A purchasing group of regional public broadcasters and state film schools needs a small camera aircraft for slow indoor shots close to people: through doorways, along corridors, around a presenter. Larger camera drones are too big and too dangerous there. The group will tender for a 3-inch ducted quadcopter, flown by the pilot through a live video link.

Each site has one pilot and no workshop. A broken propeller guard must be changed on location with hand tools and no soldering. Pilots keep their 5.8 GHz analogue goggles, 2.4 GHz radios, packs and antennas with SMA plugs. The pilot's camera is the 19 mm type already in stock, with M2 threads in both sides. The film camera is the pilot's own action camera. Bidders must show how each figure below is reached.

The maker is a small-batch equipment workshop with machining, sheet work, plastics printing, electronics assembly and finishing. Outside suppliers provide moulding, casting, springs, cut rubber and catalogue parts.

| Item | Target or limit |
|---|---|
| Volume | 300 a year |
| Footprint, antenna fitted | at most 250 × 250 mm |
| Mass without pack and action camera | 240 g |
| Action camera | up to 120 g, on the usual three-finger fork with M5 bolt |
| Pack | four cells, 14.8 V, 850 mAh, 100 g, 60 mm long, XT60 plug |
| Full thrust | at least twice the laden weight |
| Hover, laden | at least 4 minutes |
| Hard landing, flat or on one corner | 10 g, nothing bent or broken |
| Push on a guard's rim, as against a wall | 20 N, no lasting damage |
| Pilot's camera | set by hand from level to at least 40° up, and stays there |
| Air temperature | up to 40 °C |

# The design

**1. What a hard landing asks**

I expect 305 to 325 g dry, so 525 to 545 g with pack and action camera. At 10 g the heavier figure puts 0.545 × 98 = 53 N on one corner. Pack and action camera press on their support with 22 N, and the action camera alone pulls with 12 N.

**2. Ducts in two pairs, with the body between them**

A 75 mm propeller in a duct with a flared lip needs 89.5 mm. Front and rear rotors stand 90 mm apart, which leaves 0.5 mm between lips. Left and right stand 134 mm apart, which leaves 44.5 mm for a body 36 mm wide. The ducts cover 223.5 × 179.5 mm.

- A square of four ducts, 90 mm apart both ways, is smaller. It leaves a free circle of only 90√2 − 89.5 = 38 mm, so boards and pack would cover the intakes.
- One shell holding all four ducts saves joints, but one crack scraps it and the whole craft must be stripped. Separate ducts win on field repair.

**3. A flat frame that survives its own corner**

Body, arms and two side braces are one 3 mm plate of 7075-T6. A corner landing loads the arm's tip, 126 mm from the centre. The plain 8 mm arm begins 36 mm out, so the stress there is 53 × 90 / (8 × 3²/6) = 400 MPa, against a yield of about 500. This counts no help from brace or duct. A 2 mm plate would see 890 MPa, and 6061-T6 yields near 275.

Carbon laminate would save about 28 g over the two plates, but our shop doesn't cut it. That choice is a large part of our excess mass.

The 2 mm top plate stands on four 30 mm standoffs. If only the two 3.4 mm strips inside the strap slots carried the 22 N over the 90 mm span, they would see 11 × 90/4 / (3.4 × 2²/6) = 110 MPa.

**4. Ducts that can be changed on location**

The 78 mm bore leaves 1.5 mm at the blade tips. Each PETG duct stands on its arm, is pushed on a standoff at the inner side and bolted to the arm's tip at the outer side. To change one, take out the top plate's four screws and the duct's own bolt, then lift the duct over the propeller.

As a plain 2 × 30 mm ring, squeezed by 20 N, it sees 0.318 × 20 × 40 / (30 × 2²/6) = 13 MPa. PETG yields near 45, but such a ring would move inward by about 2.4 mm, and spin, play and print leave only 0.7 mm of the tip gap. The flared lip and outer bolt stiffen it; the real duct's bending must be worked out, then tested.

**5. Rotors**

The propellers sit directly on 1407 motors of 3100 rpm/V; the torque constant is 60/(2π × 3100) = 3.08 mN m/A.

- Full throttle at 14.8 V is about 30,000 rpm and 0.03 N m, or 94 W. With 60% of that going into the air, thrust is (56² × 2 × 1.2 × 0.0044)^(1/3) ≈ 3.2 N a rotor. The motor gives 0.04 N m at its peak.
- Hovering takes about 0.015 N m at each front rotor, against 0.02 N m continuous.

**6. Pack on top, as far back as the battery leads allow**

Under the body, the pack would need legs: the craft stands on screw heads 2 mm below the plate. On top it is strapped through two side ears, centred 7 mm behind the middle. The action camera at the nose still pulls the centre of mass about 7 mm forward, so the front rotors carry (45 + 7)/90 = 58%.

**7. Boards and their heat**

Speed controller, video transmitter and flight controller share four M2 screws on a 20 × 20 mm pattern. The screws end 22 mm above the deck, in a space of 30. The speed controller is lowest, so that soft pads can lead the heat of its lower transistors into the aluminium deck. If the bridges lose 20 W, each pad carries 5 W and drops 5 × 0.0028/(6 × 0.0000715) = 33 K if heat enters over its whole face, and more over small transistors.

**8. Two cameras and two antennas at the ends**

The pilot's camera tilts between two printed cheeks; an arc slot stops it at 0 and 45°. At 45° the lens rim passes 0.9 mm under the top plate's lower face. Two squeezed silicone washers alone give roughly 2 × 9 N × 0.5 × 2 mm = 18 N mm of friction, and the cheeks' rubbing on the camera adds to it. An 8 g camera needs about 5 N mm at 10 g.

The action camera's fork must resist 12 N × 25 mm = 300 N mm. Four rubbing faces do that with about 65 N of bolt clamp at a friction of 0.23; whether creeping PETG keeps that clamp is to be tested.

A printed holder on the rear standoffs points the video antenna aft and up between the ducts.

**9. Wires**

Three wires run from each motor along its arm, under tape and through a notch in the duct. Signal leads have three, four, five and seven pins, so a lead fits only its own kind of socket. There is no fuse: the flight controller eases the throttle above 60 A, and unplugging the pack isolates the craft.

**Making**

- Plates: routed from sheet in one set-up, tumbled, anodised black. Inside corners must admit the cutter.
- Standoffs: turned from 6061-T6 bar, tapped M3 at both ends, anodised.
- Ducts, cheeks, fork and tail holder: printed in PETG. With 600 ducts of each hand a year, printing avoids moulds and lets a spare be made on demand. Each shape has a flat face for the bed.
- Two controllers: FR4 boards, assembled in house.
- Bought: motors, propellers, the pilot's camera, radio parts, connectors, grommets, pads and fasteners.

**Assembly**

1. Fit stack screws, motors and standoffs to the bottom plate.
2. Lay the thermal pads, fit the speed controller, solder motor and battery leads, then tie down the capacitor.
3. Tape down the receiver; add transmitter and flight controller; plug in the leads.
4. Push the camera with its cheeks down the front standoffs, and the tail holder down the rear ones; plug the video antenna's pigtail into the transmitter.
5. Push on and bolt the ducts.
6. Pass the battery plug through the top plate's rear opening; screw down plate and fork.
7. Fit the antenna, check motor directions, and fit the propellers last.

**Check against the brief**

| Target | Verdict |
|---|---|
| 300 a year | Not shown: no piece that we make needs a mould, but printer hours for 2,400 pieces must be worked out |
| 250 × 250 mm | Met: 223.5 wide, about 215 long with antenna |
| 240 g dry | Missed: 305 to 325 g, depending on how solid the ducts print |
| Action camera, pack | Fit met: fork, M5 nut, strap ears and XT60; strap and M5 bolt aren't in the model yet |
| Twice the laden weight | To be tested: about 2.1 at the front rotors, the worst place |
| 4 minutes | To be tested: 10 Wh usable at about 140 W gives 4.3 |
| 10 g landing | Metal frame met by calculation, 400 of 500 MPa; printed pieces to be tested |
| 20 N on a rim | Not shown: low stress, but blades may rub; lip or wall must be stiffened if bending passes 0.7 mm |
| Camera tilt | Range met, 0 to 45°, though near 45° a wide lens will see the top plate's front edge; hold to be tested, and the stock camera's second M2 thread confirmed |
| 40 °C air | Not shown: transistors reach at least 40 + 33 = 73 °C plus the deck's rise, which must be worked out, then tested with the boards at full load |
| Guard change | Met: five screws, no soldering |
| Pilots' goggles, radios, antennas | SMA, 5.8 and 2.4 GHz fitted; analogue video and radio protocol to be confirmed |
| Close to people | Open: blades can be touched from above and below; the group must say whether it needs grilles |

The weak spots are my own trades. PETG ducts will crack in a hard crash, so they count as spares; in a 10 g landing they must hold. The craft is nose-heavy with the largest camera, and the metal plates cost mass.

Carbon plates alone would still leave 277 to 297 g, and thinner ducts would bend further towards the blades. So I have to ask the group: can it take up to 325 g dry, or which other target may give way to reach 240 g?

**Open points**

- Mass: the model that follows has not been lightened, and its release waits for the group's answer.
- Grilles: the model has none; the group must say whether it needs them.
- Strap and M5 bolt: still to be added to the model.

design.py (build123d, millimetres) builds the pieces and their assembly, and ends with product, the parts list, where each made piece names the folder of its shop programs. Its other words: bodies: what moves as one, the first standing still; joins: how the copies of a body hold; joints: a tree, each at 0 in the pose drawn; holds_by: the pair that keeps a setting, or hand, or load; flexible: thin and springy; stops: copies that meet at the end of a range; cables: drawn only; order: each copy with the way it comes from, and how far; show: about six seconds of the product at work; in_place: wound, tied or threaded where it sits; yearly: how many are made in a year; spec: the ratings, loads, sizes and flows of such a product; drives: what moves each axis; tools: tool points with their payload; balances: it walks, flies, swims or balances. Part 1 of 2:

FILE: design.py
"""3-inch ducted FPV quadcopter. z up, floor at z = 0, nose toward -y, the craft's left toward +x."""
import math

from build123d import *


# Layout
MOTOR_X, MOTOR_Y = 67, 45
POST_X = 14  # the standoffs stand in line with the motors
ARM_ANGLE = math.degrees(math.atan2(MOTOR_Y, MOTOR_X))
CORNERS = [(1, -1), (-1, -1), (-1, 1), (1, 1)]  # front left, front right, rear right, rear left
ROTORS = ["front left", "front right", "rear right", "rear left"]
BLADE_ANGLES = [0, 197, 188, 99]
BELLY = 2  # the craft stands on its M2 screw heads
M2_CLEAR, M3_CLEAR, PRINTED_M3 = 2.2, 3.2, 3.4

# Bottom plate
BODY_W, BODY_L, BODY_R, BOTTOM_T = 36, 98, 4, 3
ARM_W, TIP_W, BRACE_W = 8, 7, 3
MOTOR_PAD_D, TIP_PAD_D, TIP_REACH = 19, 8.5, 45
ROOT_R, BLEND_R = 6, 2
CLIP_HOLE_D, MOTOR_PCD = 6, 12  # 14xx motor base, 4 x M2 on a 12 circle
STACK_PITCH = 20  # 20 x 20 M2 board pattern
VENT_D, VENT_R = 14, 2
VENTS = [(0, -28.5, 13, 29), (0, 21.5, 13, 15), (12.5, 24.5, 5, 9), (-12.5, 24.5, 5, 9), (12.5, -24.5, 5, 9), (-12.5, -24.5, 5, 9)]  # x, y, width, length
TAB_SLOT = (2.5, 8.1)  # takes the tab of a camera support
DECK = BELLY + BOTTOM_T

# Standoffs and top plate
POST_D, POST_L, POST_THREAD, POST_CORE, POST_CHAMFER = 5, 30, 9, 2.5, 0.3
TOP_T, EAR_W, EAR_L, EAR_R = 2, 45, 40, 3
STRAP_SLOT, STRAP_X = (32, 3), 18.2
PACK_Y = 7  # a pack 60 long is strapped as far back as the battery leads allow, against the action camera's weight
WINDOW_D, RING_D, LATTICE, LATTICE_R = 24, 31, (26.6, 90), 0.8
BAR_W, BAR_ROOT, BAR_ANGLE, SCREW_PAD_D = 4, 15, 29, 12
ROOF = DECK + POST_L
TOP = ROOF + TOP_T

# Ducts
DUCT_BORE, DUCT_WALL, DUCT_H, LIP_D = 78, 2, POST_L, 89.5  # tip gap 1.5, of which spin takes 0.3, screw play 0.3 and the print 0.2
BELLMOUTH, FLARE_Z, LIP_EDGE = (4, 10), 23, 1
EYE_D, EYE_H, EYE_BLEND = 8, 8, 5
EYE_BORE, FLUTE_D, FLUTE_OUT, LEAD_IN = POST_D - 0.06, 4, 0.65, 0.3  # three lands between the flutes of an eye or sleeve grip the standoff
EYE_LAND = 2.6  # the closed eye grips at its waist, and goes on with about 50 N
SLIT, SLIT_ANGLE = 0.8, 35  # a sleeve springs open at its slit, and goes on with about 15 N
LUG_D, LUG_H, LUG_BLEND = TIP_PAD_D, 17.4, 1.5
WIRE_NOTCH, NOTCH_R = (6, 2.4), 1  # for the motor leads
SLEEVE_H = POST_L - EYE_H

# Propellers: a push fit on the M5 shaft
PROP_D, HUB_D, HUB_H, HUB_BORE, HUB_EDGE, BLADES = 75, 13, 7.5, 5, 0.3, 3
CAMBER, TRAILING_EDGE = 0.05, 0.25
AEROFOIL = [(0.3, 1.6, 0.38), (0.75, 1.6, 0.78), (1, 0, 0.5), (1, 0, 0)]  # along the chord, camber, thickness
BLADE = [  # station, trailing edge (y, z), leading edge (y, z), thickness along z; the root flares into the hub
    (2, (-5, 2.2), (3.6, 5), 3.8),
    (5, (-3.2, 1.9), (5.2, 5.8), 3.8),
    (8, (-0.9, 1.5), (7.4, 6.9), 3),
    (11, (0.6, 1.2), (10, 8.1), 2.6),
    (15.5, (1.7, 1), (12.9, 8.6), 2),
    (20, (1.9, 1.1), (13.4, 7.9), 1.4),
    (24.5, (1.5, 1.3), (11.9, 6.8), 1),
    (29, (0.7, 1.5), (9.9, 5.8), 0.75),
    (33.5, (-0.3, 1.7), (7.9, 4.9), 0.6),
    (38, (-1.5, 1.8), (5.8, 4.2), 0.5)]

# Motors: 1407 outrunner, 9 teeth and 12 magnets
MOTOR_D, MOTOR_H, BASE_T, STUB_D, STUB_L = 18.5, 15.5, 2.5, 5, 14.5
SHAFT_D, BEARING_D, BEARING_W, BEARING_Z, TUBE_D = 2, 5, 2.5, (1.5, 9.2), 6.5
STATOR_D, STATOR_H, STATOR_Z, TEETH, TOOTH_W, YOKE_D, SHOE_T = 14, 7, 4.2, 9, 1.3, 7.8, 0.5
COIL, COIL_REACH = (2.7, 9.4), (4, 6.3)
MAGNETS, MAGNET_T, MAGNET_ARC, AIR_GAP = 12, 1.2, 24, 0.2
RING_Z, CAP_Z, SPOKES, SPOKE_W, SEAT_D = 3.3, 12.2, 4, 2.4, 9
LEAD_REACH, LEAD_Z, LEAD_D = 12, 1.2, 1.4
WRAP_W, WRAP_T, WRAP_FROM = 19, 0.3, 15  # two turns of tape tie the leads to the arm
PROP_Z = DECK + MOTOR_H

# Camera: 19 mm micro size, M2 side holes
CAM_W, CAM_DEPTH, LENS_D, LENS_REACH, GLASS_D, IRIS_D = 19, 10, 17, 15.5, 15, 9
CAM_Y, CAM_Z, CAM_TILT, CAM_RANGE, CAM_ARC, CAM_THREAD = -36.5, 17.5, 25, (0, 45), 6, 4
CHEEK_T, CHEEK_FRONT, CHEEK_BACK, CHEEK_FOOT = 2.4, -49, -29, 4
TAB, TAB_Y = (CHEEK_T, 8, 2.4), -36
CHEEK_X = (CAM_W + CHEEK_T) / 2
SHOULDER_D, SHOULDER_L, SHOULDER_HEAD, SHOULDER_THREAD, SHOULDER_HOLE = 3, 4, (5, 2), 3.2, 3.2  # M2 shoulder screws
WASHER_T = 2

# Action camera mount: GoPro three-finger fork, M5 bolt
MOUNT_W, MOUNT_L, MOUNT_T, MOUNT_SEAT, MOUNT_EDGE = 35, 20, 4, 3, 0.5
SEAT_X, SEAT_Y, SEAT_SLANT = 10.8, -36.5, 40  # the front corners are sunk for the screw heads
FINGER_T, FINGER_GAP, FINGER_R, NUT_FINGER_T, GAP_SINK = 3, 3.1, 7, 6, 1
FORK_Y, FORK_Z, FORK_HOLE = FINGER_R - BODY_L / 2, MOUNT_T + 9, 5.3
NUT_SLOT, NUT_WALL, FORK_NUT_H = (8.1, 2.9), 1.7, 2.7  # shuts an ISO 4035 M5 nut in between two walls; a drop of glue keeps it there
FORK_NUT_X = FINGER_T / 2 + FINGER_GAP + NUT_WALL

# Tail holder: SMA bulkhead, its 6.5 hole printed 0.2 over, its hexagon flange keyed in a recess
SMA_X, SMA_Y, SMA_Z, SMA_RISE, SMA_HOLE, TAIL_T, SMA_KEY = 2, 52, 22, 30, 6.7, 4.5, (8.1, 1.5)
SMA_D, SMA_AF, SMA_NUT_T, SMA_L, SMA_TAIL = 6.35, 8, 1.6, 6.5, 6
SMA_SEAT = TAIL_T - SMA_KEY[1]
WHIP_X, WHIP_D, WHIP_HOLE, WHIP_RUNS, WHIP_BEND = -5, 1.4, 2.2, (11, 42), 35

# Antenna and battery plug
COUPLING_Z, COUPLING_L = 2.5, 8
BOOT_D, BOOT_L, BOOT_R, BOOT_BEND = 5.5, 15, 20, 7
STEM_D, STEM_R, STEM_BEND, STEM_ROLL = 3.4, 115, 16, -22
HEAD_D, HEAD_H, HEAD_DOME, NECK_D, NECK_H, COLLAR_D, COLLAR_H = 25, 7.5, 1.5, 14, 10, 5, 6.5
XT60, XT60_COVER, XT60_PITCH = (15.5, 8.1, 14), (16.5, 9, 10), 7.2  # Amass XT60H
XT60_RIM, XT60_TONGUE = 2, (9, 1.2)
PLUG_AT, PLUG_TURN = (-19, 60.5, 57), (45, -67, -35)

# Board stack, from the deck up
BOARD_T, GROMMET_HOLE, GROMMET_D, GROMMET_LIP, LIP_SQUEEZE = 1.6, 3, 4.5, 1.2, 0.2  # two turns of its lock nut squeeze the four lips on a screw
STACK_SCREW_L, M2_NUT_H, SPACER_D, SPACER_L = 25, 1.6, 4, 4
ESC, ESC_TONGUE, FC, VTX, BOARD_R = (36, 48), (12, 6.5), (30, 30), (27, 27, 1), 3
PHASE_X, PHASE_Y, PHASE_HOLE = (7.5, 11.5, 15.5), 21.7, 1.1
BATTERY_AT, BATTERY_HOLE = [(-2.5, 18.2), (2.5, 25.7)], 3  # plus, and minus behind the shunts
CAP_D, CAP_L, CAP_PITCH, CAP_Y, CAP_HOLE, CAP_LEG, CAP_WIRE = 10, 16, 5, 29.1, 0.9, 3, 0.6
CAP_PAD, CAP_BED = (8, 14), 0.7  # foam tape, as the cable tie squeezes it
TIE_W, TIE_T, TIE_HEAD, TIE_Y, TIE_SLOT = 2.5, 1, (3.6, 4.6, 3.6), 37, (2.2, 4.5)
GAP_PAD, GAP_PAD_AT = (11, 6.5, 3), (12, 16.5)  # soft pads lead the bridges' heat into the deck, which the propellers' wash cools
RX, RX_AT, TAPE_T = (10, 15, 3), (-12.5, 33.5), 1
MMCX_X, MMCX_D, MMCX_L, MMCX_PLUG_L, MMCX_NOSE = 5.5, 3.6, 5, 9, (2.4, 2.6)  # MMCX jack in the transmitter's rear edge
SH_DEPTH, SH_H, SH_GRIP, SH_INSET = 4.25, 2.9, 2, 0.7  # JST SH, 1 mm pitch
ESC_Z = DECK + M2_NUT_H + GROMMET_LIP
VTX_Z = ESC_Z + BOARD_T + GROMMET_LIP + SPACER_L
FC_Z = VTX_Z + VTX[2] + SPACER_L + GROMMET_LIP
CAN_Z = DECK + CAP_BED + CAP_D / 2
SOCKETS = {  # the place on the board's edge, the way it faces, the board's side, pins; a lead's pin count fits only its own socket
    "esc": ((-ESC[0] / 2, 0), 180, 1, 7),
    "fc": ((-FC[0] / 2, 0), 180, -1, 7),
    "camera": ((0, -FC[1] / 2), 270, 1, 4),
    "video": ((FC[0] / 2, 0), 0, -1, 5),
    "radio": ((-3, FC[1] / 2), 90, 1, 3)}

UP = (Align.CENTER, Align.CENTER, Align.MIN)
DOWN = (Align.CENTER, Align.CENTER, Align.MAX)
OUT = (Align.MIN, Align.CENTER)
POSTS = [(a * POST_X, b * MOTOR_Y) for a, b in CORNERS]
STACK = [(a * STACK_PITCH / 2, b * STACK_PITCH / 2) for a, b in CORNERS]
ARMS = [Location((a * MOTOR_X, b * MOTOR_Y), math.degrees(math.atan2(b * MOTOR_Y, a * MOTOR_X))) for a, b in CORNERS]  # x points outward
MOTOR_HOLES = [Rot(Z=45 + 90 * k) * Pos(MOTOR_PCD / 2, 0) for k in range(4)]


def polar(r, angle):
    return r * math.cos(math.radians(angle)), r * math.sin(math.radians(angle))


def inside_corners(sketch):
    """The sharp re-entrant corners of a sketch's outline."""
    wire = sketch.face().outer_wire()
    corners = []
    for vertex in wire.vertices():
        one, two = [edge.position_at(0.001 if (edge.position_at(0) - Vector(vertex)).length < 1e-4 else 0.999) - Vector(vertex)
                    for edge in wire.edges() if any((Vector(end) - Vector(vertex)).length < 1e-4 for end in edge.vertices())]
        between = one.normalized() + two.normalized()
        if between.length > 0.1 and not sketch.face().is_inside(Vector(vertex) + between.normalized() * 0.05):
            corners.append(vertex)
    return corners


# Frame

def make_bottom_plate():
    """Body, four arms and two side braces in one piece."""
    with BuildPart() as plate:
        with BuildSketch() as outline:
            RectangleRounded(BODY_W, BODY_L, BODY_R)
            with Locations(*ARMS):
                Rectangle(math.hypot(MOTOR_X, MOTOR_Y), ARM_W, align=(Align.MAX, Align.CENTER))
            fillet([v for v in inside_corners(outline.sketch) if abs(v.X) < BODY_W], ROOT_R)
            with Locations(*ARMS):
                Circle(MOTOR_PAD_D / 2)
                Rectangle(TIP_REACH, TIP_W, align=OUT)
                with Locations((TIP_REACH, 0)):
                    Circle(TIP_PAD_D / 2)
            fillet(inside_corners(outline.sketch), BLEND_R)
        extrude(amount=BOTTOM_T)
        with BuildSketch():
            with GridLocations(2 * MOTOR_X, 0, 2, 1):
                Rectangle(BRACE_W, 2 * MOTOR_Y)
        extrude(amount=BOTTOM_T)
        fillet([e for e in plate.edges().filter_by(Axis.Z) if abs(abs(e.center().X) - MOTOR_X) < BRACE_W * 0.51 and abs(e.center().Y) < MOTOR_Y], BLEND_R * 0.6)
        with BuildSketch():
            Circle(VENT_D / 2)
            for x, y, wide, long in VENTS:
                with Locations((x, y)):
                    RectangleRounded(wide, long, VENT_R)
            with Locations(*[(a * (CAP_D + TIE_SLOT[0]) / 2, TIE_Y) for a in (1, -1)]):
                SlotOverall(TIE_SLOT[1], TIE_SLOT[0], rotation=90)
            with Locations((CHEEK_X, TAB_Y), (-CHEEK_X, TAB_Y)):
                SlotOverall(TAB_SLOT[1], TAB_SLOT[0], rotation=90)
            with Locations(*ARMS):
                Circle(CLIP_HOLE_D / 2)
        extrude(amount=BOTTOM_T, mode=Mode.SUBTRACT)
        with Locations(*STACK, *[arm * hole for arm in ARMS for hole in MOTOR_HOLES]):
            Hole(M2_CLEAR / 2)
        with Locations(*POSTS, *[arm * Pos(TIP_REACH, 0) for arm in ARMS]):
            Hole(M3_CLEAR / 2)
    return plate.part


def make_top_plate():
    with BuildPart() as plate:
        with BuildSketch() as outline:
            RectangleRounded(BODY_W, BODY_L, BODY_R)
            RectangleRounded(EAR_W, EAR_L, EAR_R)
            fillet(inside_corners(outline.sketch), BLEND_R / 2)
        extrude(amount=TOP_T)
        with BuildSketch() as lattice:
            Rectangle(*LATTICE)
            Circle(RING_D / 2, mode=Mode.SUBTRACT)
            with Locations(*[Location((0, b * BAR_ROOT), b * (90 - a * BAR_ANGLE)) for a, b in CORNERS]):
                Rectangle(MOTOR_Y, BAR_W, align=OUT, mode=Mode.SUBTRACT)
            with Locations(*POSTS):
                Circle(SCREW_PAD_D / 2, mode=Mode.SUBTRACT)
            fillet([v for v in lattice.vertices() if abs(v.X) > BAR_W / 2], LATTICE_R)
            fillet([v for v in lattice.vertices() if abs(v.X) < LATTICE_R], BAR_W / 2)
        extrude(amount=TOP_T, mode=Mode.SUBTRACT)
        with BuildSketch():
            Circle(WINDOW_D / 2)
            with GridLocations(2 * STRAP_X, 0, 2, 1):
                SlotOverall(*STRAP_SLOT, rotation=90)
        extrude(amount=TOP_T, mode=Mode.SUBTRACT)
        with Locations(*POSTS):
            Hole(M3_CLEAR / 2)
    return plate.part


def make_standoff():
    with BuildPart() as post:
        Cylinder(POST_D / 2, POST_L, align=UP)
        chamfer(post.edges().filter_by(GeomType.CIRCLE), POST_CHAMFER)
        Hole(POST_CORE / 2)
        with Locations(Pos(0, 0, POST_L), Rot(X=180)):
            Hole(3 / 2, POST_THREAD)  # M3
    return post.part


# Printed pieces

def fluted_hole():
    """A hole with three lands, one of them toward +x."""
    with BuildSketch() as hole:
        Circle(EYE_BORE / 2)
        with PolarLocations(FLUTE_OUT, 3, 60):
            Circle(FLUTE_D / 2)
    return hole.sketch


def sleeve_bore(high):
    """What is taken out of a sleeve that is pushed down a standoff: the fluted hole, its slit and its lead-in."""
    with BuildPart() as bore:
        with BuildSketch():
            add(fluted_hole())
            with Locations(Rot(Z=SLIT_ANGLE)):
                Rectangle(EYE_D / 2 + SLIT, SLIT, align=OUT)
        extrude(amount=high)
        Cone(POST_D / 2 + LEAD_IN, POST_D / 2 - LEAD_IN, 4 * LEAD_IN, align=UP)
    return bore.part


def make_duct_a():
    """Front left and rear right. The eye is pushed on a standoff, the lug is bolted to the arm's tip."""
    bore, wall, lip = DUCT_BORE / 2, DUCT_BORE / 2 + DUCT_WALL, LIP_D / 2
    eye, lug = Pos(POST_X - MOTOR_X, 0) * Rot(Z=180), Rot(Z=-ARM_ANGLE) * Pos(TIP_REACH, 0)
    with BuildPart() as duct:
        for place, wide, blend, foot, high in ((eye, EYE_D, EYE_BLEND, DUCT_H - EYE_H, EYE_H), (lug, LUG_D, LUG_BLEND, 0, LUG_H)):
            with BuildSketch(Plane.XY.offset(foot)) as web:
                Circle(wall - DUCT_WALL / 10)
                with Locations(place):
                    Circle(wide / 2)
                    Rectangle(lip, wide, align=(Align.MAX, Align.CENTER))
                fillet(inside_corners(web.sketch), blend)
            extrude(amount=high)
        with BuildSketch(Plane.XZ):
            with BuildLine():
                Polyline((0, DUCT_H), (0, 0), (wall, 0), (wall, FLARE_Z - DUCT_WALL))
                Spline((wall, FLARE_Z - DUCT_WALL), (lip, DUCT_H - LIP_EDGE), tangents=[(0, 1), (1, 1)])
                Polyline((lip, DUCT_H - LIP_EDGE), (lip, DUCT_H), (0, DUCT_H))
            make_face()
        revolve(axis=Axis.Z)
        with BuildSketch(Plane.XZ):  # throat and bellmouth
            Rectangle(bore + BELLMOUTH[0], DUCT_H, align=Align.MIN)
            with Locations((bore + BELLMOUTH[0], DUCT_H - BELLMOUTH[1])):
                Ellipse(*BELLMOUTH, mode=Mode.SUBTRACT)
                Rectangle(2 * BELLMOUTH[0], DUCT_H, align=(Align.CENTER, Align.MAX), mode=Mode.SUBTRACT)
        revolve(axis=Axis.Z, mode=Mode.SUBTRACT)
        with BuildSketch(Plane.YZ.rotated((0, 0, 180 - ARM_ANGLE)).offset(wall)):
            RectangleRounded(WIRE_NOTCH[0], 2 * WIRE_NOTCH[1], NOTCH_R)
        extrude(amount=2 * DUCT_WALL, both=True, mode=Mode.SUBTRACT)
        extrude(eye * fluted_hole(), DUCT_H, mode=Mode.SUBTRACT)
        with Locations(eye * Pos(0, 0, DUCT_H - EYE_H), eye * Pos(0, 0, DUCT_H) * Rot(X=180)):
            Cone(POST_D / 2 + LEAD_IN, EYE_BORE / 2 - 0.01, (EYE_H - EYE_LAND) / 2, align=UP, mode=Mode.SUBTRACT)
        with Locations(lug):
            Cylinder(M3_CLEAR / 2, LUG_H, align=UP, mode=Mode.SUBTRACT)  # a close fit, which centres the duct
    return duct.part


def make_duct_b():
    """Front right and rear left."""
    return mirror(make_duct_a(), Plane.YZ)


def make_camera_support_left():
    """A cheek with a sleeve on the standoff and a tab in the deck; origin on the deck's centre."""
    inner, pivot = CAM_W / 2, (CAM_Y, CAM_Z - DECK)
    play = math.degrees((SHOULDER_HOLE - SHOULDER_D) / 2 / CAM_ARC)  # of the stop screw in the slot
    with BuildPart() as cheek:
        with BuildSketch(Plane.YZ.offset(inner)) as side:
            Polygon((CHEEK_FRONT, 0), (CHEEK_BACK, 0), (CHEEK_BACK, SLEEVE_H), (CHEEK_FRONT, SLEEVE_H), align=None)
            with Locations(pivot):
                Circle(SHOULDER_HOLE / 2, mode=Mode.SUBTRACT)
            with BuildLine(mode=Mode.PRIVATE) as swing:
                CenterArc(pivot, CAM_ARC, 90 - CAM_RANGE[1] + play, CAM_RANGE[1] - CAM_RANGE[0] - 2 * play)
            SlotArc(swing.edge(), SHOULDER_HOLE, mode=Mode.SUBTRACT)  # its ends limit the tilt
        extrude(amount=CHEEK_T)
        with BuildSketch():
            with Locations((CHEEK_X, TAB_Y)):
                SlotOverall(TAB[1], TAB[0], rotation=90)
        extrude(amount=-TAB[2])
        with BuildSketch(Plane.XY.offset(CHEEK_FOOT)):
            with Locations((POST_X, -MOTOR_Y)):
                Circle(EYE_D / 2)
                Rectangle(POST_X - inner, EYE_D, align=(Align.MAX, Align.CENTER))
        extrude(amount=SLEEVE_H - CHEEK_FOOT)
        with Locations((POST_X, -MOTOR_Y, CHEEK_FOOT)):
            add(sleeve_bore(SLEEVE_H - CHEEK_FOOT), rotation=(0, 0, 45), mode=Mode.SUBTRACT)
            Cylinder(POST_D / 2 + LEAD_IN, CHEEK_FOOT, align=DOWN, mode=Mode.SUBTRACT)
    return cheek.part


def make_camera_support_right():
    return mirror(make_camera_support_left(), Plane.YZ)


def make_action_mount():
    """Origin on the top plate's centre."""
    front, pitch, pivot = -BODY_L / 2, FINGER_T + FINGER_GAP, (FORK_Y, FORK_Z)
    out, back = polar(MOUNT_L, -SEAT_SLANT)
    with BuildPart() as mount:
        with BuildSketch():
            with Locations((0, front + MOUNT_L / 2)):
                RectangleRounded(MOUNT_W, MOUNT_L, BLEND_R)
        extrude(amount=MOUNT_T)
        chamfer(mount.edges().group_by(Axis.Z)[-1], MOUNT_EDGE)
        with BuildSketch(Plane.XY.offset(MOUNT_SEAT)):
            Polygon((SEAT_X, SEAT_Y), (SEAT_X, front), (SEAT_X + out, front), (SEAT_X + out, SEAT_Y + back), align=None)
            mirror(about=Plane.YZ)
        extrude(amount=MOUNT_T - MOUNT_SEAT, mode=Mode.SUBTRACT)
        for k, thick in ((-1, FINGER_T), (0, FINGER_T), (1, NUT_FINGER_T)):
            with BuildSketch(Plane.YZ.offset(k * pitch - FINGER_T / 2)):
                with Locations(pivot):
                    Circle(FINGER_R)
                    Rectangle(2 * FINGER_R, FORK_Z, align=(Align.CENTER, Align.MAX))
                    Circle(FORK_HOLE / 2, mode=Mode.SUBTRACT)
            extrude(amount=thick)
        with BuildSketch(Plane.XZ.offset(-front)):  # round floors in the gaps spread the fingers' bending
            with Locations(*[(a * pitch / 2, FORK_Z) for a in (1, -1)]):
                SlotOverall(2 * (FORK_Z - MOUNT_T + GAP_SINK), FINGER_GAP, rotation=90)
        extrude(amount=-2 * FINGER_R, mode=Mode.SUBTRACT)
        with BuildSketch(Plane.YZ.offset(FORK_NUT_X)):  # the nut slides in from behind
            with Locations(pivot):
                RegularPolygon(NUT_SLOT[0] / 2, 6, major_radius=False)
                Rectangle(FINGER_R, NUT_SLOT[0], align=OUT)
        extrude(amount=NUT_SLOT[1], mode=Mode.SUBTRACT)
        with Locations(*POSTS[:2]):
            Hole(PRINTED_M3 / 2)
    return mount.part


def make_tail_holder():
    """Two sleeves on the rear standoffs and a sloping web for the antennas; origin on the deck's centre."""
    web = Plane((0, SMA_Y, SMA_Z - DECK), x_dir=(1, 0, 0), z_dir=(0, *polar(1, SMA_RISE)))
    with BuildPart() as holder:
        with BuildSketch(web) as face:
            Polygon((-POST_X, -9), (POST_X, -9), (POST_X, -2), (SMA_X + 6, 6.5), (WHIP_X - 3, 6.5), (-POST_X, -2), align=None)
            fillet(face.vertices().group_by(Axis.Y)[-1], BODY_R)
            with Locations((SMA_X, 0)):
                Circle(SMA_HOLE / 2, mode=Mode.SUBTRACT)
            with Locations((WHIP_X, 0)):
                Circle(WHIP_HOLE / 2, mode=Mode.SUBTRACT)
        extrude(amount=-TAIL_T)
        with BuildSketch(web.offset(-TAIL_T)):
            with Locations((SMA_X, 0)):
                RegularPolygon(SMA_KEY[0] / 2, 6, major_radius=False, rotation=30)
        extrude(amount=SMA_KEY[1], mode=Mode.SUBTRACT)
        split(bisect_by=Plane.XY.offset(SLEEVE_H), keep=Keep.BOTTOM)
        split(bisect_by=Plane.XZ.offset(-MOTOR_Y), keep=Keep.BOTTOM)  # blunts the web's front edge
        with Locations(*[(x - math.copysign(EYE_D / 4, x), y + EYE_D / 4, SLEEVE_H) for x, y in POSTS[2:]]):
            Box(EYE_D / 2, EYE_D / 2, EYE_H, align=DOWN)  # gussets
        with Locations(*POSTS[2:]):
            Cylinder(EYE_D / 2, SLEEVE_H, align=UP)
        bore = Location(POSTS[3], -30) * sleeve_bore(SLEEVE_H)
        add([bore, bore.mirror(Plane.YZ)], mode=Mode.SUBTRACT)
    return holder.part


# The bought propellers

def blade_line(row, side):
    """Control points from the trailing to the leading edge, on the blade's back (1) or face (-1)."""
    x, (y0, z0), (y1, z1), thick = row
    return [(y0, z0 + side * TRAILING_EDGE / 2),
            *[(y0 + s * (y1 - y0), z0 + s * (z1 - z0) + arch * CAMBER * (y1 - y0) + side * full * thick) for s, arch, full in AEROFOIL]]


def make_propeller_ccw():
    with BuildPart() as blade:
        for row in BLADE:
            back, face = blade_line(row, 1), blade_line(row, -1)
            with BuildSketch(Plane.YZ.offset(row[0])):
                with BuildLine():
                    Bezier(*back)
                    Bezier(*face)
                    Line(back[0], face[0])
                make_face()
        loft()
        Cylinder(PROP_D / 2, 2 * HUB_H, align=UP, mode=Mode.INTERSECT)  # square tips follow the duct
    with BuildPart() as prop:
        Cylinder(HUB_D / 2, HUB_H, align=UP)
        chamfer(prop.edges().filter_by(GeomType.CIRCLE), HUB_EDGE)
        with PolarLocations(0, BLADES):
            add(blade.part)
        with Locations(Rot(X=180)):
            CounterSinkHole(HUB_BORE / 2, HUB_BORE / 2 + HUB_EDGE, HUB_H, 90)
    return prop.part


def make_propeller_cw():
    return mirror(make_propeller_ccw(), Plane.XZ)


# Boards

def make_speed_controller():
    with BuildPart() as board:
        with BuildSketch() as outline:
            Rectangle(*ESC)
            with Locations((0, ESC[1] / 2)):
                Rectangle(*ESC_TONGUE, align=(Align.CENTER, Align.MIN))
            fillet(outline.vertices(), BOARD_R / 2)
        extrude(amount=BOARD_T)
        with Locations(*STACK):
            Hole(GROMMET_HOLE / 2)
        with Locations(*[(a * x, b * PHASE_Y) for a, b in CORNERS for x in PHASE_X]):
            Hole(PHASE_HOLE / 2)
        with Locations(*BATTERY_AT):
            Hole(BATTERY_HOLE / 2)
        with Locations((CAP_PITCH / 2, CAP_Y), (-CAP_PITCH / 2, CAP_Y)):
            Hole(CAP_HOLE / 2)
    return board.part


def make_flight_controller():
    with BuildPart() as board:
        with BuildSketch():
            RectangleRounded(*FC, BOARD_R)
        extrude(amount=BOARD_T)
        with Locations(*STACK):
            Hole(GROMMET_HOLE / 2)
    return board.part


# The bought motor, part by part; the leads leave toward -x

def make_motor_base():
    with BuildPart() as base:
        Cylinder(MOTOR_D / 2, BASE_T, align=UP)
        chamfer(base.edges().group_by(Axis.Z)[-1], 0.6)
        Cylinder(TUBE_D / 2, BEARING_Z[1] + BEARING_W, align=UP)
        with Locations((-LEAD_REACH, 0)):
            Box(LEAD_REACH - MOTOR_PCD / 2, 3.6 * LEAD_D, 2 * LEAD_Z, align=(Align.MIN, Align.CENTER, Align.MIN))
        Hole(BEARING_D / 2 - 0.4)
        Cylinder(CLIP_HOLE_D / 2, BEARING_Z[0], align=UP, mode=Mode.SUBTRACT)
        with Locations(*[(0, 0, z) for z in BEARING_Z]):
            Cylinder(BEARING_D / 2, BEARING_W, align=UP, mode=Mode.SUBTRACT)
        with Locations(*MOTOR_HOLES):
            Hole(2 / 2)  # M2
    return base.part


def make_motor_stator():
    with BuildPart() as core:
        with BuildSketch():
            Circle(STATOR_D / 2)
            Circle(STATOR_D / 2 - SHOE_T, mode=Mode.SUBTRACT)
            with PolarLocations(STATOR_D / 2, TEETH, 180 / TEETH):
                Rectangle(4 * SHOE_T, 1, mode=Mode.SUBTRACT)
            Circle(YOKE_D / 2)
            with PolarLocations(0, TEETH):
                Rectangle(STATOR_D / 2 - SHOE_T / 2, TOOTH_W, align=OUT)
            Circle(TUBE_D / 2, mode=Mode.SUBTRACT)
        extrude(amount=STATOR_H)
    return core.part


def make_motor_winding():
    """Nine coils and the ring of their delta links."""
    with BuildPart() as coil:
        with BuildSketch(Plane.YZ.offset(COIL_REACH[0])):
            with Locations((0, STATOR_H / 2)):
                RectangleRounded(*COIL, 1.2)
                Rectangle(TOOTH_W, STATOR_H, mode=Mode.SUBTRACT)
        extrude(amount=COIL_REACH[1] - COIL_REACH[0])
    with BuildPart() as winding:
        with BuildSketch(Plane.XY.offset(-0.2)):
            Circle(COIL_REACH[0] + 0.8)
            Circle(TUBE_D / 2 + 0.2, mode=Mode.SUBTRACT)
        extrude(amount=-0.6)
        with PolarLocations(0, TEETH):
            add(coil.part)
    return winding.part


def make_motor_bearing():
    """MR52ZZ."""
    with BuildPart() as bearing:
        Cylinder(BEARING_D / 2, BEARING_W, align=UP)
        Hole(SHAFT_D / 2)
        for z in (0, BEARING_W - 0.15):
            with BuildSketch(Plane.XY.offset(z)):
                Circle(BEARING_D / 2 - 0.4)
                Circle(SHAFT_D / 2 + 0.4, mode=Mode.SUBTRACT)
            extrude(amount=0.15, mode=Mode.SUBTRACT)
    return bearing.part


def make_motor_bell():
    """Spoked cap with a serrated seat and the hollow M5 stub."""
    rim, seat, top = MOTOR_D / 2, SEAT_D / 2, MOTOR_H + STUB_L
    with BuildPart() as bell:
        with BuildSketch(Plane.XZ):
            Polygon((SHAFT_D / 2, BEARING_Z[1] + BEARING_W), (1.4, BEARING_Z[1] + BEARING_W), (2.5, CAP_Z + 0.8), (rim - 1.8, CAP_Z + 0.8), (rim - 1.2, CAP_Z), (rim, CAP_Z),
                    (rim, CAP_Z + 1.5), (rim - 0.6, CAP_Z + 2.1), (seat, MOTOR_H - 0.6), (seat, MOTOR_H), (STUB_D / 2, MOTOR_H), (STUB_D / 2, top - 0.5), (STUB_D / 2 - 0.5, top),
                    (SHAFT_D / 2, top), align=None)
        revolve(axis=Axis.Z)
        with BuildSketch(Plane.XY.offset(CAP_Z)) as windows:
            Circle(rim - 1.2)
            Circle(seat + 0.2, mode=Mode.SUBTRACT)
            with PolarLocations(0, SPOKES):
                Rectangle(rim, SPOKE_W, align=OUT, mode=Mode.SUBTRACT)
            fillet(windows.vertices(), 0.8)
        extrude(amount=MOTOR_H - CAP_Z, mode=Mode.SUBTRACT)
        with Locations((0, 0, MOTOR_H)):
            with PolarLocations(seat, 12):
                Box(3, 0.8, 0.6, mode=Mode.SUBTRACT)  # serrations that drive the hub
    return bell.part


def make_motor_ring():
    with BuildPart() as ring:
        Cylinder(MOTOR_D / 2, CAP_Z - RING_Z, align=UP)
        chamfer(ring.edges().filter_by(GeomType.CIRCLE), 0.2)
        Hole(STATOR_D / 2 + AIR_GAP + MAGNET_T)
    return ring.part


def make_motor_magnets():
    """Twelve arc magnets on their bed of adhesive."""
    inner = STATOR_D / 2 + AIR_GAP
    with BuildPart() as magnets:
        with BuildSketch():
            Circle(inner + MAGNET_T)
            Circle(inner, mode=Mode.SUBTRACT)
            with PolarLocations(inner, MAGNETS):
                Rectangle(2 * MAGNET_T - 0.6, inner * math.radians(360 / MAGNETS - MAGNET_ARC), mode=Mode.SUBTRACT)
        extrude(amount=STATOR_H)
    return magnets.part


def make_motor_shaft():
    """With the circlip that keeps it under the lower bearing."""
    with BuildPart() as shaft:
        with Locations((0, 0, 0.3)):
            Cylinder(SHAFT_D / 2, MOTOR_H + STUB_L / 2, align=UP)
        with Locations((0, 0, BEARING_Z[0] - 0.05)):
            Cylinder(1.8, 0.4, align=DOWN)
    return shaft.part


# The bought camera: origin on its pivot, looking toward -y

def make_camera_case():
    with BuildPart() as case:
        with BuildSketch(Plane.XZ):
            RectangleRounded(CAM_W, CAM_W, 1.5)
        extrude(amount=CAM_DEPTH / 2, both=True)
        with BuildSketch(Plane.XZ.offset(CAM_DEPTH / 2)):
            Circle(7)
        extrude(amount=2.5)  # M12 lens holder
        with Locations(*[Pos(a * CAM_W / 2, 0, z) * Rot(Y=a * 90) for a in (1, -1) for z in (0, CAM_ARC)]):
            Cylinder(2 / 2, CAM_THREAD, align=DOWN, mode=Mode.SUBTRACT)  # M2 brass inserts
    return case.part


def make_camera_lens():
    """Along +z from the pivot."""
    root, rim = CAM_DEPTH / 2 + 2.5, LENS_D / 2
    with BuildPart() as lens:
        with BuildSketch(Plane.XZ):
            Polygon((0, root), (6, root), (6, root + 2), (rim, root + 3.5), (rim, LENS_REACH - 0.5), (rim - 0.5, LENS_REACH), (GLASS_D / 2, LENS_REACH),
                    (GLASS_D / 2, LENS_REACH - 1), (IRIS_D / 2, LENS_REACH - 1), (IRIS_D / 2, LENS_REACH + 0.3), (2.5, LENS_REACH + 0.3), (1, LENS_REACH - 1), (0, LENS_REACH - 1), align=None)
        revolve(axis=Axis.Z)
    return lens.part


def make_camera_glass():
    with BuildPart() as glass:
        with BuildSketch(Plane.XZ):
            with BuildLine():
                Polyline((IRIS_D / 2, LENS_REACH + 0.3), (IRIS_D / 2, LENS_REACH - 1), (GLASS_D / 2, LENS_REACH - 1), (GLASS_D / 2, LENS_REACH - 0.5))
                RadiusArc((GLASS_D / 2, LENS_REACH - 0.5), (IRIS_D / 2, LENS_REACH + 0.3), -25)
            make_face()
        revolve(axis=Axis.Z)
    return glass.part


# Bought radio parts; those in the tail lie along +z from the web's outer face

def make_sma_jack():
    with BuildPart() as jack:
        with BuildSketch(Plane.XY.offset(-SMA_SEAT)):
            RegularPolygon(SMA_AF / 2, 6, major_radius=False, rotation=30)
        extrude(amount=-2)
        with Locations((0, 0, -SMA_SEAT)):
            Cylinder(SMA_D / 2, SMA_SEAT + SMA_L, align=UP)  # 1/4-36 UNS
            Cylinder(1.6, SMA_TAIL, align=DOWN)
    return jack.part


def make_sma_nut():
    with BuildPart() as nut:
        with BuildSketch():
            RegularPolygon(SMA_AF / 2, 6, major_radius=False)
            Circle(SMA_D / 2, mode=Mode.SUBTRACT)
        extrude(amount=SMA_NUT_T)
    return nut.part


def make_antenna_coupling():
    with BuildPart() as coupling:
        with BuildSketch():
            RegularPolygon(SMA_AF / 2, 6, major_radius=False)
        extrude(amount=COUPLING_L - 1)
        Cylinder(SMA_AF / 2 - 0.5, COUPLING_L, align=UP)
        Cylinder(SMA_D / 2, SMA_L - COUPLING_Z, align=UP, mode=Mode.SUBTRACT)
    return coupling.part


def bent(radius, angle):
    """Where a stem along +z ends after bending toward -y."""
    across, along = polar(radius, angle)
    return Pos(0, across - radius, along) * Rot(X=angle)


def make_antenna():
    """Boot, bendable coaxial stem and the cap over the radiating board."""
    crown = COLLAR_H + NECK_H + HEAD_H
    with BuildPart() as cap:
        with BuildSketch(Plane.XZ) as section:
            with BuildLine():
                Polyline((0, crown + HEAD_DOME), (0, 0), (COLLAR_D / 2, 0), (COLLAR_D / 2, COLLAR_H), (NECK_D / 2, COLLAR_H), (NECK_D / 2, crown - HEAD_H),
                         (HEAD_D / 2, crown - HEAD_H), (HEAD_D / 2, crown))
                TangentArc((0, crown + HEAD_DOME), (HEAD_D / 2, crown), tangent=(1, 0))
            make_face()
            fillet([v for v in section.vertices() if v.X > HEAD_D / 2 - 1 or v.X > NECK_D / 2 - 1 and v.Y < COLLAR_H + 1], 0.8)
        revolve(axis=Axis.Z)
        with BuildSketch(Plane.XY.offset(crown - 1.8)):  # seam between the cap's halves
            Circle(HEAD_D)
            Circle(HEAD_D / 2 - 0.25, mode=Mode.SUBTRACT)
        extrude(amount=0.3, mode=Mode.SUBTRACT)
    with BuildPart() as stem:
        with BuildSketch(Plane.XZ):
            Polygon((0, 0), (BOOT_D / 2, 0), (BOOT_D / 2, BOOT_L / 2), (STEM_D / 2 + 0.4, BOOT_L / 2 + 2), (STEM_D / 2 + 0.4, BOOT_L), (0, BOOT_L), align=None)
        revolve(axis=Axis.Z)
        with BuildSketch(Plane.XY.offset(BOOT_L)):
            Circle(STEM_D / 2)
        revolve(axis=Axis((0, -STEM_R, BOOT_L), (1, 0, 0)), revolution_arc=STEM_BEND)
        with Locations(Pos(0, 0, BOOT_L) * bent(STEM_R, STEM_BEND)):
            add(cap.part)
    with BuildPart() as antenna:
        with BuildSketch():
            Circle(BOOT_D / 2)
        revolve(axis=Axis((BOOT_R, 0, 0), (0, 1, 0)), revolution_arc=BOOT_BEND)
        with Locations(Rot(Z=90) * bent(BOOT_R, BOOT_BEND) * Rot(Z=STEM_ROLL - 90)):
            add(stem.part)
    return antenna.part


def make_receiver_whip():
    aside, aft = polar(WHIP_RUNS[1], 90 + WHIP_BEND)
    with BuildPart() as whip:
        with BuildLine(Plane.XZ):
            FilletPolyline((0, 0), (0, WHIP_RUNS[0]), (aside, WHIP_RUNS[0] + aft), radius=12)
        with BuildSketch():
            Circle(WHIP_D / 2)
        sweep()
        Cylinder(WHIP_HOLE / 2 - 0.1, TAIL_T + 1, align=DOWN)  # heat-shrink sleeve
    return whip.part


def make_video_transmitter():
    with BuildPart() as unit:
        with BuildSketch():
            RectangleRounded(*VTX[:2], BOARD_R)
        extrude(amount=VTX[2])
        Box(14, 20, 1.8, align=DOWN)  # shield can
        with Locations((0, -3, VTX[2])):
            Box(8, 8, 1, align=UP)
        with Locations(Pos(MMCX_X, VTX[1] / 2, VTX[2]) * Rot(X=-90)):
            Box(MMCX_D, MMCX_D, MMCX_L, align=DOWN)
            Cylinder(MMCX_NOSE[0] / 2, MMCX_NOSE[1], align=DOWN, mode=Mode.SUBTRACT)
        with Locations(*STACK):
            Hole(M2_CLEAR / 2)
    return unit.part


def make_pigtail_plug():
    """Straight MMCX plug, along +z from the jack's mouth."""
    with BuildPart() as plug:
        Cylinder(MMCX_NOSE[0] / 2 + 0.02, MMCX_NOSE[1] - 0.1, align=DOWN)  # over its spring ring
        chamfer(plug.edges().group_by(Axis.Z)[0], 0.3)
        Cylinder(MMCX_D / 2, MMCX_PLUG_L / 2, align=UP)
        Cylinder(1.3, MMCX_PLUG_L, align=UP)  # crimp ferrule
    return plug.part


def make_receiver():
    with BuildPart() as unit:
        Box(*RX, align=UP)
        fillet(unit.edges().filter_by(Axis.Y).group_by(Axis.Z)[-1], 1)
    return unit.part


def make_receiver_tape():
    with BuildPart() as tape:
        Box(*RX[:2], TAPE_T, align=UP)
    return tape.part


# Other bought electrical parts

def xt60_outline(wide, thick):
    """The keyed section: two corners are cut on the negative side."""
    with BuildSketch() as section:
        Rectangle(wide, thick)
        chamfer(section.vertices().group_by(Axis.X)[-1], thick * 0.3)
    return section.sketch


def xt60_tongue():
    """The cover's edge rises into the plug's rim."""
    with BuildPart() as tongue:
        with BuildSketch(Plane.XZ):
            Trapezoid(*XT60_TONGUE, 45, align=(Align.CENTER, Align.MIN))
        extrude(amount=XT60_COVER[1] / 2, both=True)
    return tongue.part


def make_xt60_plug():
    wide, thick, long = XT60
    with BuildPart() as plug:
        extrude(xt60_outline(wide, thick), long)
        extrude(xt60_outline(*XT60_COVER[:2]), XT60_RIM)
        add(xt60_tongue(), mode=Mode.SUBTRACT)
        extrude(Pos(0, 0, long) * xt60_outline(wide - 1.6, thick - 1.6), -7.5, mode=Mode.SUBTRACT)
        with GridLocations(XT60_PITCH, 0, 2, 1):
            Hole(3.5 / 2)
    return plug.part


def make_xt60_pin():
    with BuildPart() as pin:
        with Locations((0, 0, -4)):
            Cylinder(3.5 / 2, XT60[2] + 3, align=UP)
        fillet(pin.edges().group_by(Axis.Z)[-1], 1)
    return pin.part


def make_xt60_cover():
    wide, thick, long = XT60_COVER
    with BuildPart() as cover:
        extrude(xt60_outline(wide, thick), -long)
        chamfer(cover.edges().group_by(Axis.Z)[0], 0.6)
        add(xt60_tongue())
        with Locations(*[(-1, side * thick / 2, -z) for side in (1, -1) for z in (3.5, 6, 8.5)]):
            Cylinder(0.5, 9, rotation=(0, 90, 0))  # grip ribs
        with GridLocations(XT60_PITCH, 0, 2, 1):
            Hole(3.8 / 2)
    return cover.part


def make_capacitor():
    """Lying along +y; its legs are bent down under the origin, through the board."""
    with BuildPart() as leg:
        with BuildLine(Plane.YZ):
            FilletPolyline((CAP_LEG, 0), (0, 0), (0, ESC_Z - CAN_Z - 0.5), radius=1)
        with BuildSketch(Plane.XZ.offset(-CAP_LEG)):
            Circle(CAP_WIRE / 2)
        sweep()
    with BuildPart() as can:
        with BuildSketch(Plane.XZ.offset(-CAP_LEG)):
            Circle(CAP_D / 2)
        extrude(amount=-CAP_L)
        fillet(can.edges().filter_by(GeomType.CIRCLE), 0.6)
        with GridLocations(CAP_PITCH, 0, 2, 1):
            add(leg.part)
    return can.part


def make_capacitor_pad():
    with BuildPart() as pad:
        Box(*CAP_PAD, TAPE_T, align=UP)
    return pad.part


def make_thermal_pad():
    """Squeezed between the deck and one motor's three low-side MOSFETs."""
    with BuildPart() as pad:
        Box(*GAP_PAD, align=UP)
    return pad.part


def make_cable_tie():
    """Round the capacitor and through the deck; origin on the capacitor's axis."""
    with BuildPart() as tie:
        with BuildSketch(Plane.XZ):
            with BuildSketch(mode=Mode.PRIVATE) as bundle:
                Circle(CAP_D / 2)
                Rectangle(CAP_D, CAN_Z - BELLY, align=(Align.CENTER, Align.MAX))
            offset(bundle.sketch, amount=TIE_T)
            add(bundle.sketch, mode=Mode.SUBTRACT)
        extrude(amount=TIE_W / 2, both=True)
        with Locations((CAP_D / 2, 0, 0)):
            Box(*TIE_HEAD, align=(Align.MIN, Align.CENTER, Align.MAX))
    return tie.part


def make_sh_socket(pins):
    """Side entry; the mouth is at x = 0 and faces +x."""
    with BuildPart() as socket:
        Box(SH_DEPTH, pins + 2, SH_H, align=(Align.MAX, Align.CENTER, Align.MIN))
        with Locations((0, 0, SH_H / 2)):
            Box(3, pins + 0.6, 1.7, align=(Align.MAX, Align.CENTER, Align.CENTER), mode=Mode.SUBTRACT)
        with Locations((0, 0, SH_H / 2 + 0.85)):
            Box(3, 1, 0.3, align=(Align.MAX, Align.CENTER, Align.MIN), mode=Mode.SUBTRACT)  # keyway
    return socket.part


def make_sh_plug(pins):
    with BuildPart() as plug:
        with Locations((0, 0, SH_H / 2)):
            Box(SH_GRIP, pins + 1, SH_H - 0.4, align=(Align.MIN, Align.CENTER, Align.CENTER))
            Box(3, pins + 0.66, 1.7, align=(Align.MAX, Align.CENTER, Align.CENTER))  # friction lock
        with Locations((0, 0, SH_H / 2 + 0.85)):
            Box(3, 1, 0.3, align=(Align.MAX, Align.CENTER, Align.MIN))  # key
    return plug.part


def make_arm_tape():
    """Round the arm and its three leads; origin on the deck under the motor."""
    side, top, crest = ARM_W / 2, LEAD_Z + LEAD_D / 2 + 0.1, 1.7 * LEAD_D
    with BuildPart() as wrap:
        with BuildSketch(Plane.YZ.offset(-WRAP_FROM)):
            bundle = Polygon((-side, -BOTTOM_T), (side, -BOTTOM_T), (side, 0), (crest, top), (-crest, top), (-side, 0), align=None)
            offset(amount=WRAP_T)
            add(bundle, mode=Mode.SUBTRACT)
        extrude(amount=-WRAP_W)
    return wrap.part


def make_grommet():
    with BuildPart() as grommet:
        Cylinder(GROMMET_HOLE / 2, BOARD_T, align=UP)
        with Locations(Rot(X=180), Pos(0, 0, BOARD_T)):
            Cylinder(GROMMET_D / 2, GROMMET_LIP + LIP_SQUEEZE, align=UP)
        Hole(2.05 / 2)
    return grommet.part


# Standard fasteners

def make_button_screw(length):
    """ISO 7380 M3."""
    with BuildPart() as screw:
        with BuildSketch(Plane.XZ):
            with BuildLine():
                Polyline((1.3, 1.65), (0, 1.65), (0, -length), (1.15, -length), (1.5, 0.35 - length), (1.5, 0), (2.85, 0), (2.85, 0.25))
                RadiusArc((2.85, 0.25), (1.3, 1.65), -3)
            make_face()
        revolve(axis=Axis.Z)
        with BuildSketch(Plane.XY.offset(1.65)):
            RegularPolygon(1, 6, major_radius=False)
        extrude(amount=-1.1, mode=Mode.SUBTRACT)
    return screw.part


def make_cap_screw(length):
    """ISO 4762 M2."""
    with BuildPart() as screw:
        with BuildSketch(Plane.XZ):
            Polygon((0, -length), (0.75, -length), (1, 0.25 - length), (1, 0), (1.9, 0), (1.9, 1.8), (1.75, 2), (0, 2), align=None)
        revolve(axis=Axis.Z)
        with BuildSketch(Plane.XY.offset(2)):
            RegularPolygon(0.75, 6, major_radius=False)
        extrude(amount=-1.1, mode=Mode.SUBTRACT)
    return screw.part


def make_shoulder_screw():
    """Origin where the shoulder seats, the head toward +z."""
    with BuildPart() as screw:
        Cylinder(2 / 2, SHOULDER_THREAD, align=DOWN)  # M2
        chamfer(screw.edges().group_by(Axis.Z)[0], 0.25)
        Cylinder(SHOULDER_D / 2, SHOULDER_L, align=UP)
        with Locations((0, 0, SHOULDER_L)):
            Cylinder(SHOULDER_HEAD[0] / 2, SHOULDER_HEAD[1], align=UP)
        chamfer(screw.edges().group_by(Axis.Z)[-1], 0.2)
        with BuildSketch(Plane.XY.offset(SHOULDER_L + SHOULDER_HEAD[1])):
            RegularPolygon(1, 6, major_radius=False)
        extrude(amount=-1.2, mode=Mode.SUBTRACT)
    return screw.part


def make_spacer():
    """Plain; it slides down the stack screw."""
    with BuildPart() as spacer:
        Cylinder(SPACER_D / 2, SPACER_L, align=UP)
        Hole(M2_CLEAR / 2)
    return spacer.part


def make_friction_washer():
    with BuildPart() as washer:
        Cylinder(SHOULDER_HEAD[0] / 2, WASHER_T, align=UP)
        Hole(SHOULDER_D / 2 + 0.03)
    return washer.part


def make_nut(d, flats, high, collar=0):
    """ISO 4032, or with the collar of ISO 10511."""
    with BuildPart() as nut:
        with BuildSketch():
            RegularPolygon(flats / 2, 6, major_radius=False)
        extrude(amount=high)
        with BuildSketch(Plane.XZ):
            Polygon((0, 0), (flats / 2, 0), (flats * 0.6, flats / 12), (flats * 0.6, high - flats / 12), (flats / 2, high), (0, high), align=None)
        revolve(axis=Axis.Z, mode=Mode.INTERSECT)
        if collar:
            with Locations((0, 0, high)):
                Cylinder(flats * 0.47, collar, align=UP)
            fillet(nut.edges().group_by(Axis.Z)[-1], flats * 0.08)
        Hole(d / 2)
    return nut.part

# Places

FLIP = Rot(X=180)
MOTORS = [Pos(0, 0, DECK) * arm for arm in ARMS]
SPINNERS = [Location((a * MOTOR_X, b * MOTOR_Y, DECK), angle) for (a, b), angle in zip(CORNERS, BLADE_ANGLES)]
DUCTS = [Location((a * MOTOR_X, b * MOTOR_Y, DECK), 90 + 90 * b) for a, b in CORNERS]
CAMERA = Pos(0, CAM_Y, CAM_Z) * Rot(X=-CAM_TILT)
CAM_SEATS = [CAMERA * Pos(a * CAM_W / 2, 0, z) * Rot(Y=a * 90) for a in (1, -1) for z in (0, CAM_ARC)]
TAIL = Pos(0, SMA_Y, SMA_Z) * Rot(X=SMA_RISE - 90)
SMA = TAIL * Pos(SMA_X, 0)
MMCX = Pos(MMCX_X, VTX[1] / 2, VTX_Z + VTX[2]) * Rot(X=-90)
PLUG = Pos(*PLUG_AT) * Rot(Z=PLUG_TURN[0]) * Rot(X=PLUG_TURN[1]) * Rot(Z=PLUG_TURN[2]) * Pos(0, 0, XT60_COVER[2])
SOCKET_AT = {name: Pos(*mouth, (ESC_Z if name == "esc" else FC_Z) + BOARD_T * (side > 0)) * Rot(Z=way) * Pos(-SH_INSET, 0) * Rot(X=90 - 90 * side)
             for name, (mouth, way, side, pins) in SOCKETS.items()}

if __name__ == "__main__":
    duct_a, duct_b, prop_ccw, prop_cw = make_duct_a(), make_duct_b(), make_propeller_ccw(), make_propeller_cw()
    standoff, spacer, grommet, pin, washer = make_standoff(), make_spacer(), make_grommet(), make_xt60_pin(), make_friction_washer()
    base, stator, winding, bearing = make_motor_base(), make_motor_stator(), make_motor_winding(), make_motor_bearing()
    bell, ring, magnets, shaft = make_motor_bell(), make_motor_ring(), make_motor_magnets(), make_motor_shaft()
    m3x8, m3x12, m3x25 = make_button_screw(8), make_button_screw(12), make_button_screw(25)
    m2x5, m2x25, shoulder_screw, wrap = make_cap_screw(5), make_cap_screw(STACK_SCREW_L), make_shoulder_screw(), make_arm_tape()
    m2_nut, m2_lock, m3_lock, m5_lock = make_nut(2, 4, M2_NUT_H), make_nut(2, 4, M2_NUT_H, 0.6), make_nut(3, 5.5, 2.4, 1.6), make_nut(5, 8, 4.7, 1.5)
    socket7, plug7, gap_pad = make_sh_socket(SOCKETS["esc"][3]), make_sh_plug(SOCKETS["esc"][3]), make_thermal_pad()
    assembly = Compound(children=[
        Location((0, 0, BELLY)) * make_bottom_plate(),  # Bottom plate-1
        Location((0, 0, ROOF)) * make_top_plate(),  # Top plate-1
        *[Location((x, y, DECK)) * standoff for x, y in POSTS],  # Standoff
        *[Location((x, y, BELLY)) * FLIP * m3x8 for x, y in POSTS],  # Frame screw
        *[Location((x, y, TOP)) * m3x8 for x, y in POSTS[2:]],  # Frame screw
        *[Location((x, y, TOP + MOUNT_SEAT)) * m3x12 for x, y in POSTS[:2]],  # Mount screw
        Location((0, 0, TOP)) * make_action_mount(),  # Action camera mount-1
        Location((FORK_NUT_X, FORK_Y, TOP + FORK_Z)) * Rot(Y=90) * Rot(Z=90) * make_nut(5, 8, FORK_NUT_H),  # Fork nut-1
        *[place * duct_a for place in DUCTS[0::2]],  # Duct A
        *[place * duct_b for place in DUCTS[1::2]],  # Duct B
        *[arm * Pos(TIP_REACH, 0, BELLY) * FLIP * m3x25 for arm in ARMS],  # Duct screw
        *[place * Pos(TIP_REACH, 0, LUG_H) * Rot(Z=30) * m3_lock for place in MOTORS],  # Duct nut
        *[place * base for place in MOTORS],  # Motor base
        *[place * Pos(0, 0, STATOR_Z) * stator for place in MOTORS],  # Motor stator
        *[place * Pos(0, 0, STATOR_Z) * winding for place in MOTORS],  # Motor winding
        *[place * Pos(0, 0, z) * bearing for z in BEARING_Z for place in MOTORS],  # Motor bearing
        *[place * bell for place in SPINNERS],  # Motor bell
        *[place * Pos(0, 0, RING_Z) * ring for place in SPINNERS],  # Motor ring
        *[place * Pos(0, 0, STATOR_Z) * magnets for place in SPINNERS],  # Motor magnets
        *[place * shaft for place in SPINNERS],  # Motor shaft
        *[arm * hole * Pos(0, 0, BELLY) * FLIP * m2x5 for arm in ARMS for hole in MOTOR_HOLES],  # Motor screw
        *[place * wrap for place in MOTORS],  # Arm tape
        *[place * Pos(0, 0, MOTOR_H) * prop_ccw for place in SPINNERS[0::2]],  # Propeller CCW
        *[place * Pos(0, 0, MOTOR_H) * prop_cw for place in SPINNERS[1::2]],  # Propeller CW
        *[place * Pos(0, 0, MOTOR_H + HUB_H) * m5_lock for place in SPINNERS],  # Propeller nut
        *[Location((x, y, BELLY)) * FLIP * m2x25 for x, y in STACK],  # Stack screw
        *[Location((x, y, DECK)) * m2_nut for x, y in STACK],  # Stack nut
        *[Location((x, y, z)) * grommet for z in (ESC_Z, FC_Z) for x, y in STACK],  # Grommet
        *[Location((x, y, z)) * spacer for z in (VTX_Z - SPACER_L, VTX_Z + VTX[2]) for x, y in STACK],  # Stack spacer
        *[Location((x, y, FC_Z + BOARD_T + GROMMET_LIP)) * m2_lock for x, y in STACK],  # Stack lock nut
        Location((0, 0, ESC_Z)) * make_speed_controller(),  # Speed controller-1
        Location((0, 0, VTX_Z)) * make_video_transmitter(),  # Video transmitter-1
        Location((0, 0, FC_Z)) * make_flight_controller(),  # Flight controller-1
        *[SOCKET_AT[name] * socket7 for name in ("esc", "fc")],  # Harness socket
        *[SOCKET_AT[name] * plug7 for name in ("esc", "fc")],  # Harness plug
        SOCKET_AT["camera"] * make_sh_socket(SOCKETS["camera"][3]),  # Signal socket-1
        SOCKET_AT["camera"] * make_sh_plug(SOCKETS["camera"][3]),  # Signal plug-1
        SOCKET_AT["video"] * make_sh_socket(SOCKETS["video"][3]),  # Video socket-1
        SOCKET_AT["video"] * make_sh_plug(SOCKETS["video"][3]),  # Video plug-1
        SOCKET_AT["radio"] * make_sh_socket(SOCKETS["radio"][3]),  # Radio socket-1
        SOCKET_AT["radio"] * make_sh_plug(SOCKETS["radio"][3]),  # Radio plug-1
        *[Location((a * GAP_PAD_AT[0], b * GAP_PAD_AT[1], DECK)) * gap_pad for a, b in CORNERS],  # Thermal pad
        Location((0, CAP_Y, CAN_Z)) * make_capacitor(),  # Capacitor-1
        Location((0, CAP_Y + CAP_LEG + CAP_L / 2, DECK)) * make_capacitor_pad(),  # Capacitor pad-1
        Location((0, TIE_Y, CAN_Z)) * make_cable_tie(),  # Cable tie-1
        Location((*RX_AT, DECK)) * make_receiver_tape(),  # Receiver tape-1
        Location((*RX_AT, DECK + TAPE_T)) * make_receiver(),  # Receiver-1
        Location((0, 0, DECK)) * make_camera_support_left(),  # Camera support left-1
        Location((0, 0, DECK)) * make_camera_support_right(),  # Camera support right-1
        CAMERA * make_camera_case(),  # Camera case-1
        CAMERA * Rot(X=90) * make_camera_lens(),  # Camera lens-1
        CAMERA * Rot(X=90) * make_camera_glass(),  # Camera glass-1
        *[place * Pos(0, 0, SHOULDER_L - WASHER_T) * washer for place in CAM_SEATS[0::2]],  # Camera washer
        *[place * shoulder_screw for place in CAM_SEATS],  # Camera screw
        Location((0, 0, DECK)) * make_tail_holder(),  # Tail holder-1
        SMA * make_sma_jack(),  # SMA jack-1
        SMA * make_sma_nut(),  # SMA nut-1
        MMCX * make_pigtail_plug(),  # Pigtail plug-1
        SMA * Pos(0, 0, COUPLING_Z) * make_antenna_coupling(),  # Antenna coupling-1
        SMA * Pos(0, 0, COUPLING_Z + COUPLING_L) * make_antenna(),  # Antenna-1
        TAIL * Pos(WHIP_X, 0) * make_receiver_whip(),  # Receiver whip-1
        PLUG * make_xt60_plug(),  # Battery plug-1
        PLUG * make_xt60_cover(),  # Battery plug cover-1
        *[PLUG * Pos(a * XT60_PITCH / 2, 0) * pin for a in (-1, 1)],  # Battery plug pin
    ])


def point(place, *at):
    return list((place * Pos(*at)).position)


def heading(place, *way):
    return list((place * Pos(*way)).position - place.position)


def named(piece, *numbers):
    return [f"{piece}-{n}" for n in numbers]


def tapped(d, pitch, start, end, male=False):
    return {"male": male, "d": d, "pitch": pitch, "from": list(start), "to": list(end)}


def lead(d, colour, *points):
    """A silicone wire on the frame through (place, direction) pairs."""
    return {"d": d, "finish": f"{colour} rubber", "through": [p if isinstance(p[0], str) else ["frame", list(p[0]), list(p[1])] for p in points]}


def plug_end(name, k, way):
    """Contact k of a JST plug; the wire leaves it (1) or enters it (-1)."""
    place, pins = SOCKET_AT[name], SOCKETS[name][3]
    return point(place, SH_GRIP, k - (pins - 1) / 2, SH_H / 2), heading(place, way, 0, 0)


FOUR = (1, 2, 3, 4)
MOTOR = "brushless outrunner motor 1407, 3100 KV, 0.27 ohm, 16.8 V 15 A, M5 shaft"
FPV_CAMERA = "FPV camera, 19 mm micro, 5 V 0.6 W"
ANTENNA = "5.8 GHz RHCP mushroom antenna with SMA plug"
BATTERY_PLUG = "XT60H male battery connector, 60 A"
PROPELLERS = ["Propeller CCW-1", "Propeller CW-1", "Propeller CCW-2", "Propeller CW-2"]
STATORS = [[f"Motor base-{n}", f"Motor stator-{n}", f"Motor winding-{n}", *named("Motor bearing", n, n + 4)] for n in FOUR]
BELLS = [[f"Motor bell-{n}", f"Motor ring-{n}", f"Motor magnets-{n}", f"Motor shaft-{n}"] for n in FOUR]
LEADS = {"Signal": "camera", "Video": "video", "Radio": "radio"}
ABOVE, BELOW = [0, 0, 1], [0, 0, -1]
AFT = heading(TAIL, 0, 0, 1)
PLATE = {"material": "aluminium 7075-T6", "finish": "black anodised"}
PRINTED = {"material": "PETG", "finish": "#1b1c20 plastic"}
PROPELLER = {"material": "PC", "finish": "#0c0d18 plastic", "grams": 2.2}
ESC_TOP = ESC_Z + BOARD_T

product = {
    "name": "3-inch ducted FPV quadcopter",
    "yearly": 300,
    "pieces": {
        "Bottom plate": {"folder": "bottom_plate", **PLATE},
        "Top plate": {"folder": "top_plate", **PLATE},
        "Standoff": {"folder": "standoff", "material": "aluminium 6061-T6", "finish": "black anodised",
                     "threads": [tapped(3, 0.5, (0, 0, 0), (0, 0, POST_THREAD)), tapped(3, 0.5, (0, 0, POST_L), (0, 0, POST_L - POST_THREAD))]},
        "Duct A": {"folder": "duct_a", **PRINTED},
        "Duct B": {"folder": "duct_b", **PRINTED},
        "Camera support left": {"folder": "camera_support_left", **PRINTED},
        "Camera support right": {"folder": "camera_support_right", **PRINTED},
        "Action camera mount": {"folder": "action_mount", **PRINTED},
        "Tail holder": {"folder": "tail_holder", **PRINTED},
        "Speed controller": {"folder": "speed_controller", "material": "FR4", "finish": "black plastic"},
        "Flight controller": {"folder": "flight_controller", "material": "FR4", "finish": "black plastic"},
        "Propeller CCW": {"bought": "balanced 3-inch three-blade ducted propeller, bullnose, 5 mm bore, CCW", **PROPELLER},
        "Propeller CW": {"bought": "balanced 3-inch three-blade ducted propeller, bullnose, 5 mm bore, CW", **PROPELLER},
        "Motor base": {"bought": MOTOR, "material": "aluminium 7075-T6", "finish": "#1e1e21 paint", "grams": 1.8,
                       "threads": [tapped(2, 0.4, point(hole, 0, 0, 0), point(hole, 0, 0, BASE_T)) for hole in MOTOR_HOLES]},
        "Motor stator": {"bought": MOTOR, "material": "electrical steel M270-35A", "finish": "steel", "grams": 3},
        "Motor winding": {"bought": MOTOR, "material": "copper", "finish": "copper", "grams": 2.2},
        "Motor bearing": {"bought": MOTOR, "material": "bearing steel 100Cr6", "finish": "steel", "grams": 0.2},
        "Motor bell": {"bought": MOTOR, "material": "aluminium 7075-T6", "finish": "#1e1e21 paint", "grams": 1.6,
                       "threads": [tapped(STUB_D, 0.8, (0, 0, MOTOR_H + STUB_L), (0, 0, MOTOR_H + HUB_H - 2), male=True)]},
        "Motor ring": {"bought": MOTOR, "material": "mild steel S235", "finish": "#3a3a3e paint", "grams": 2.6},
        "Motor magnets": {"bought": MOTOR, "material": "NdFeB magnet N52", "finish": "nickel", "grams": 2.2},
        "Motor shaft": {"bought": MOTOR, "material": "stainless steel 420", "finish": "steel", "grams": 0.6},
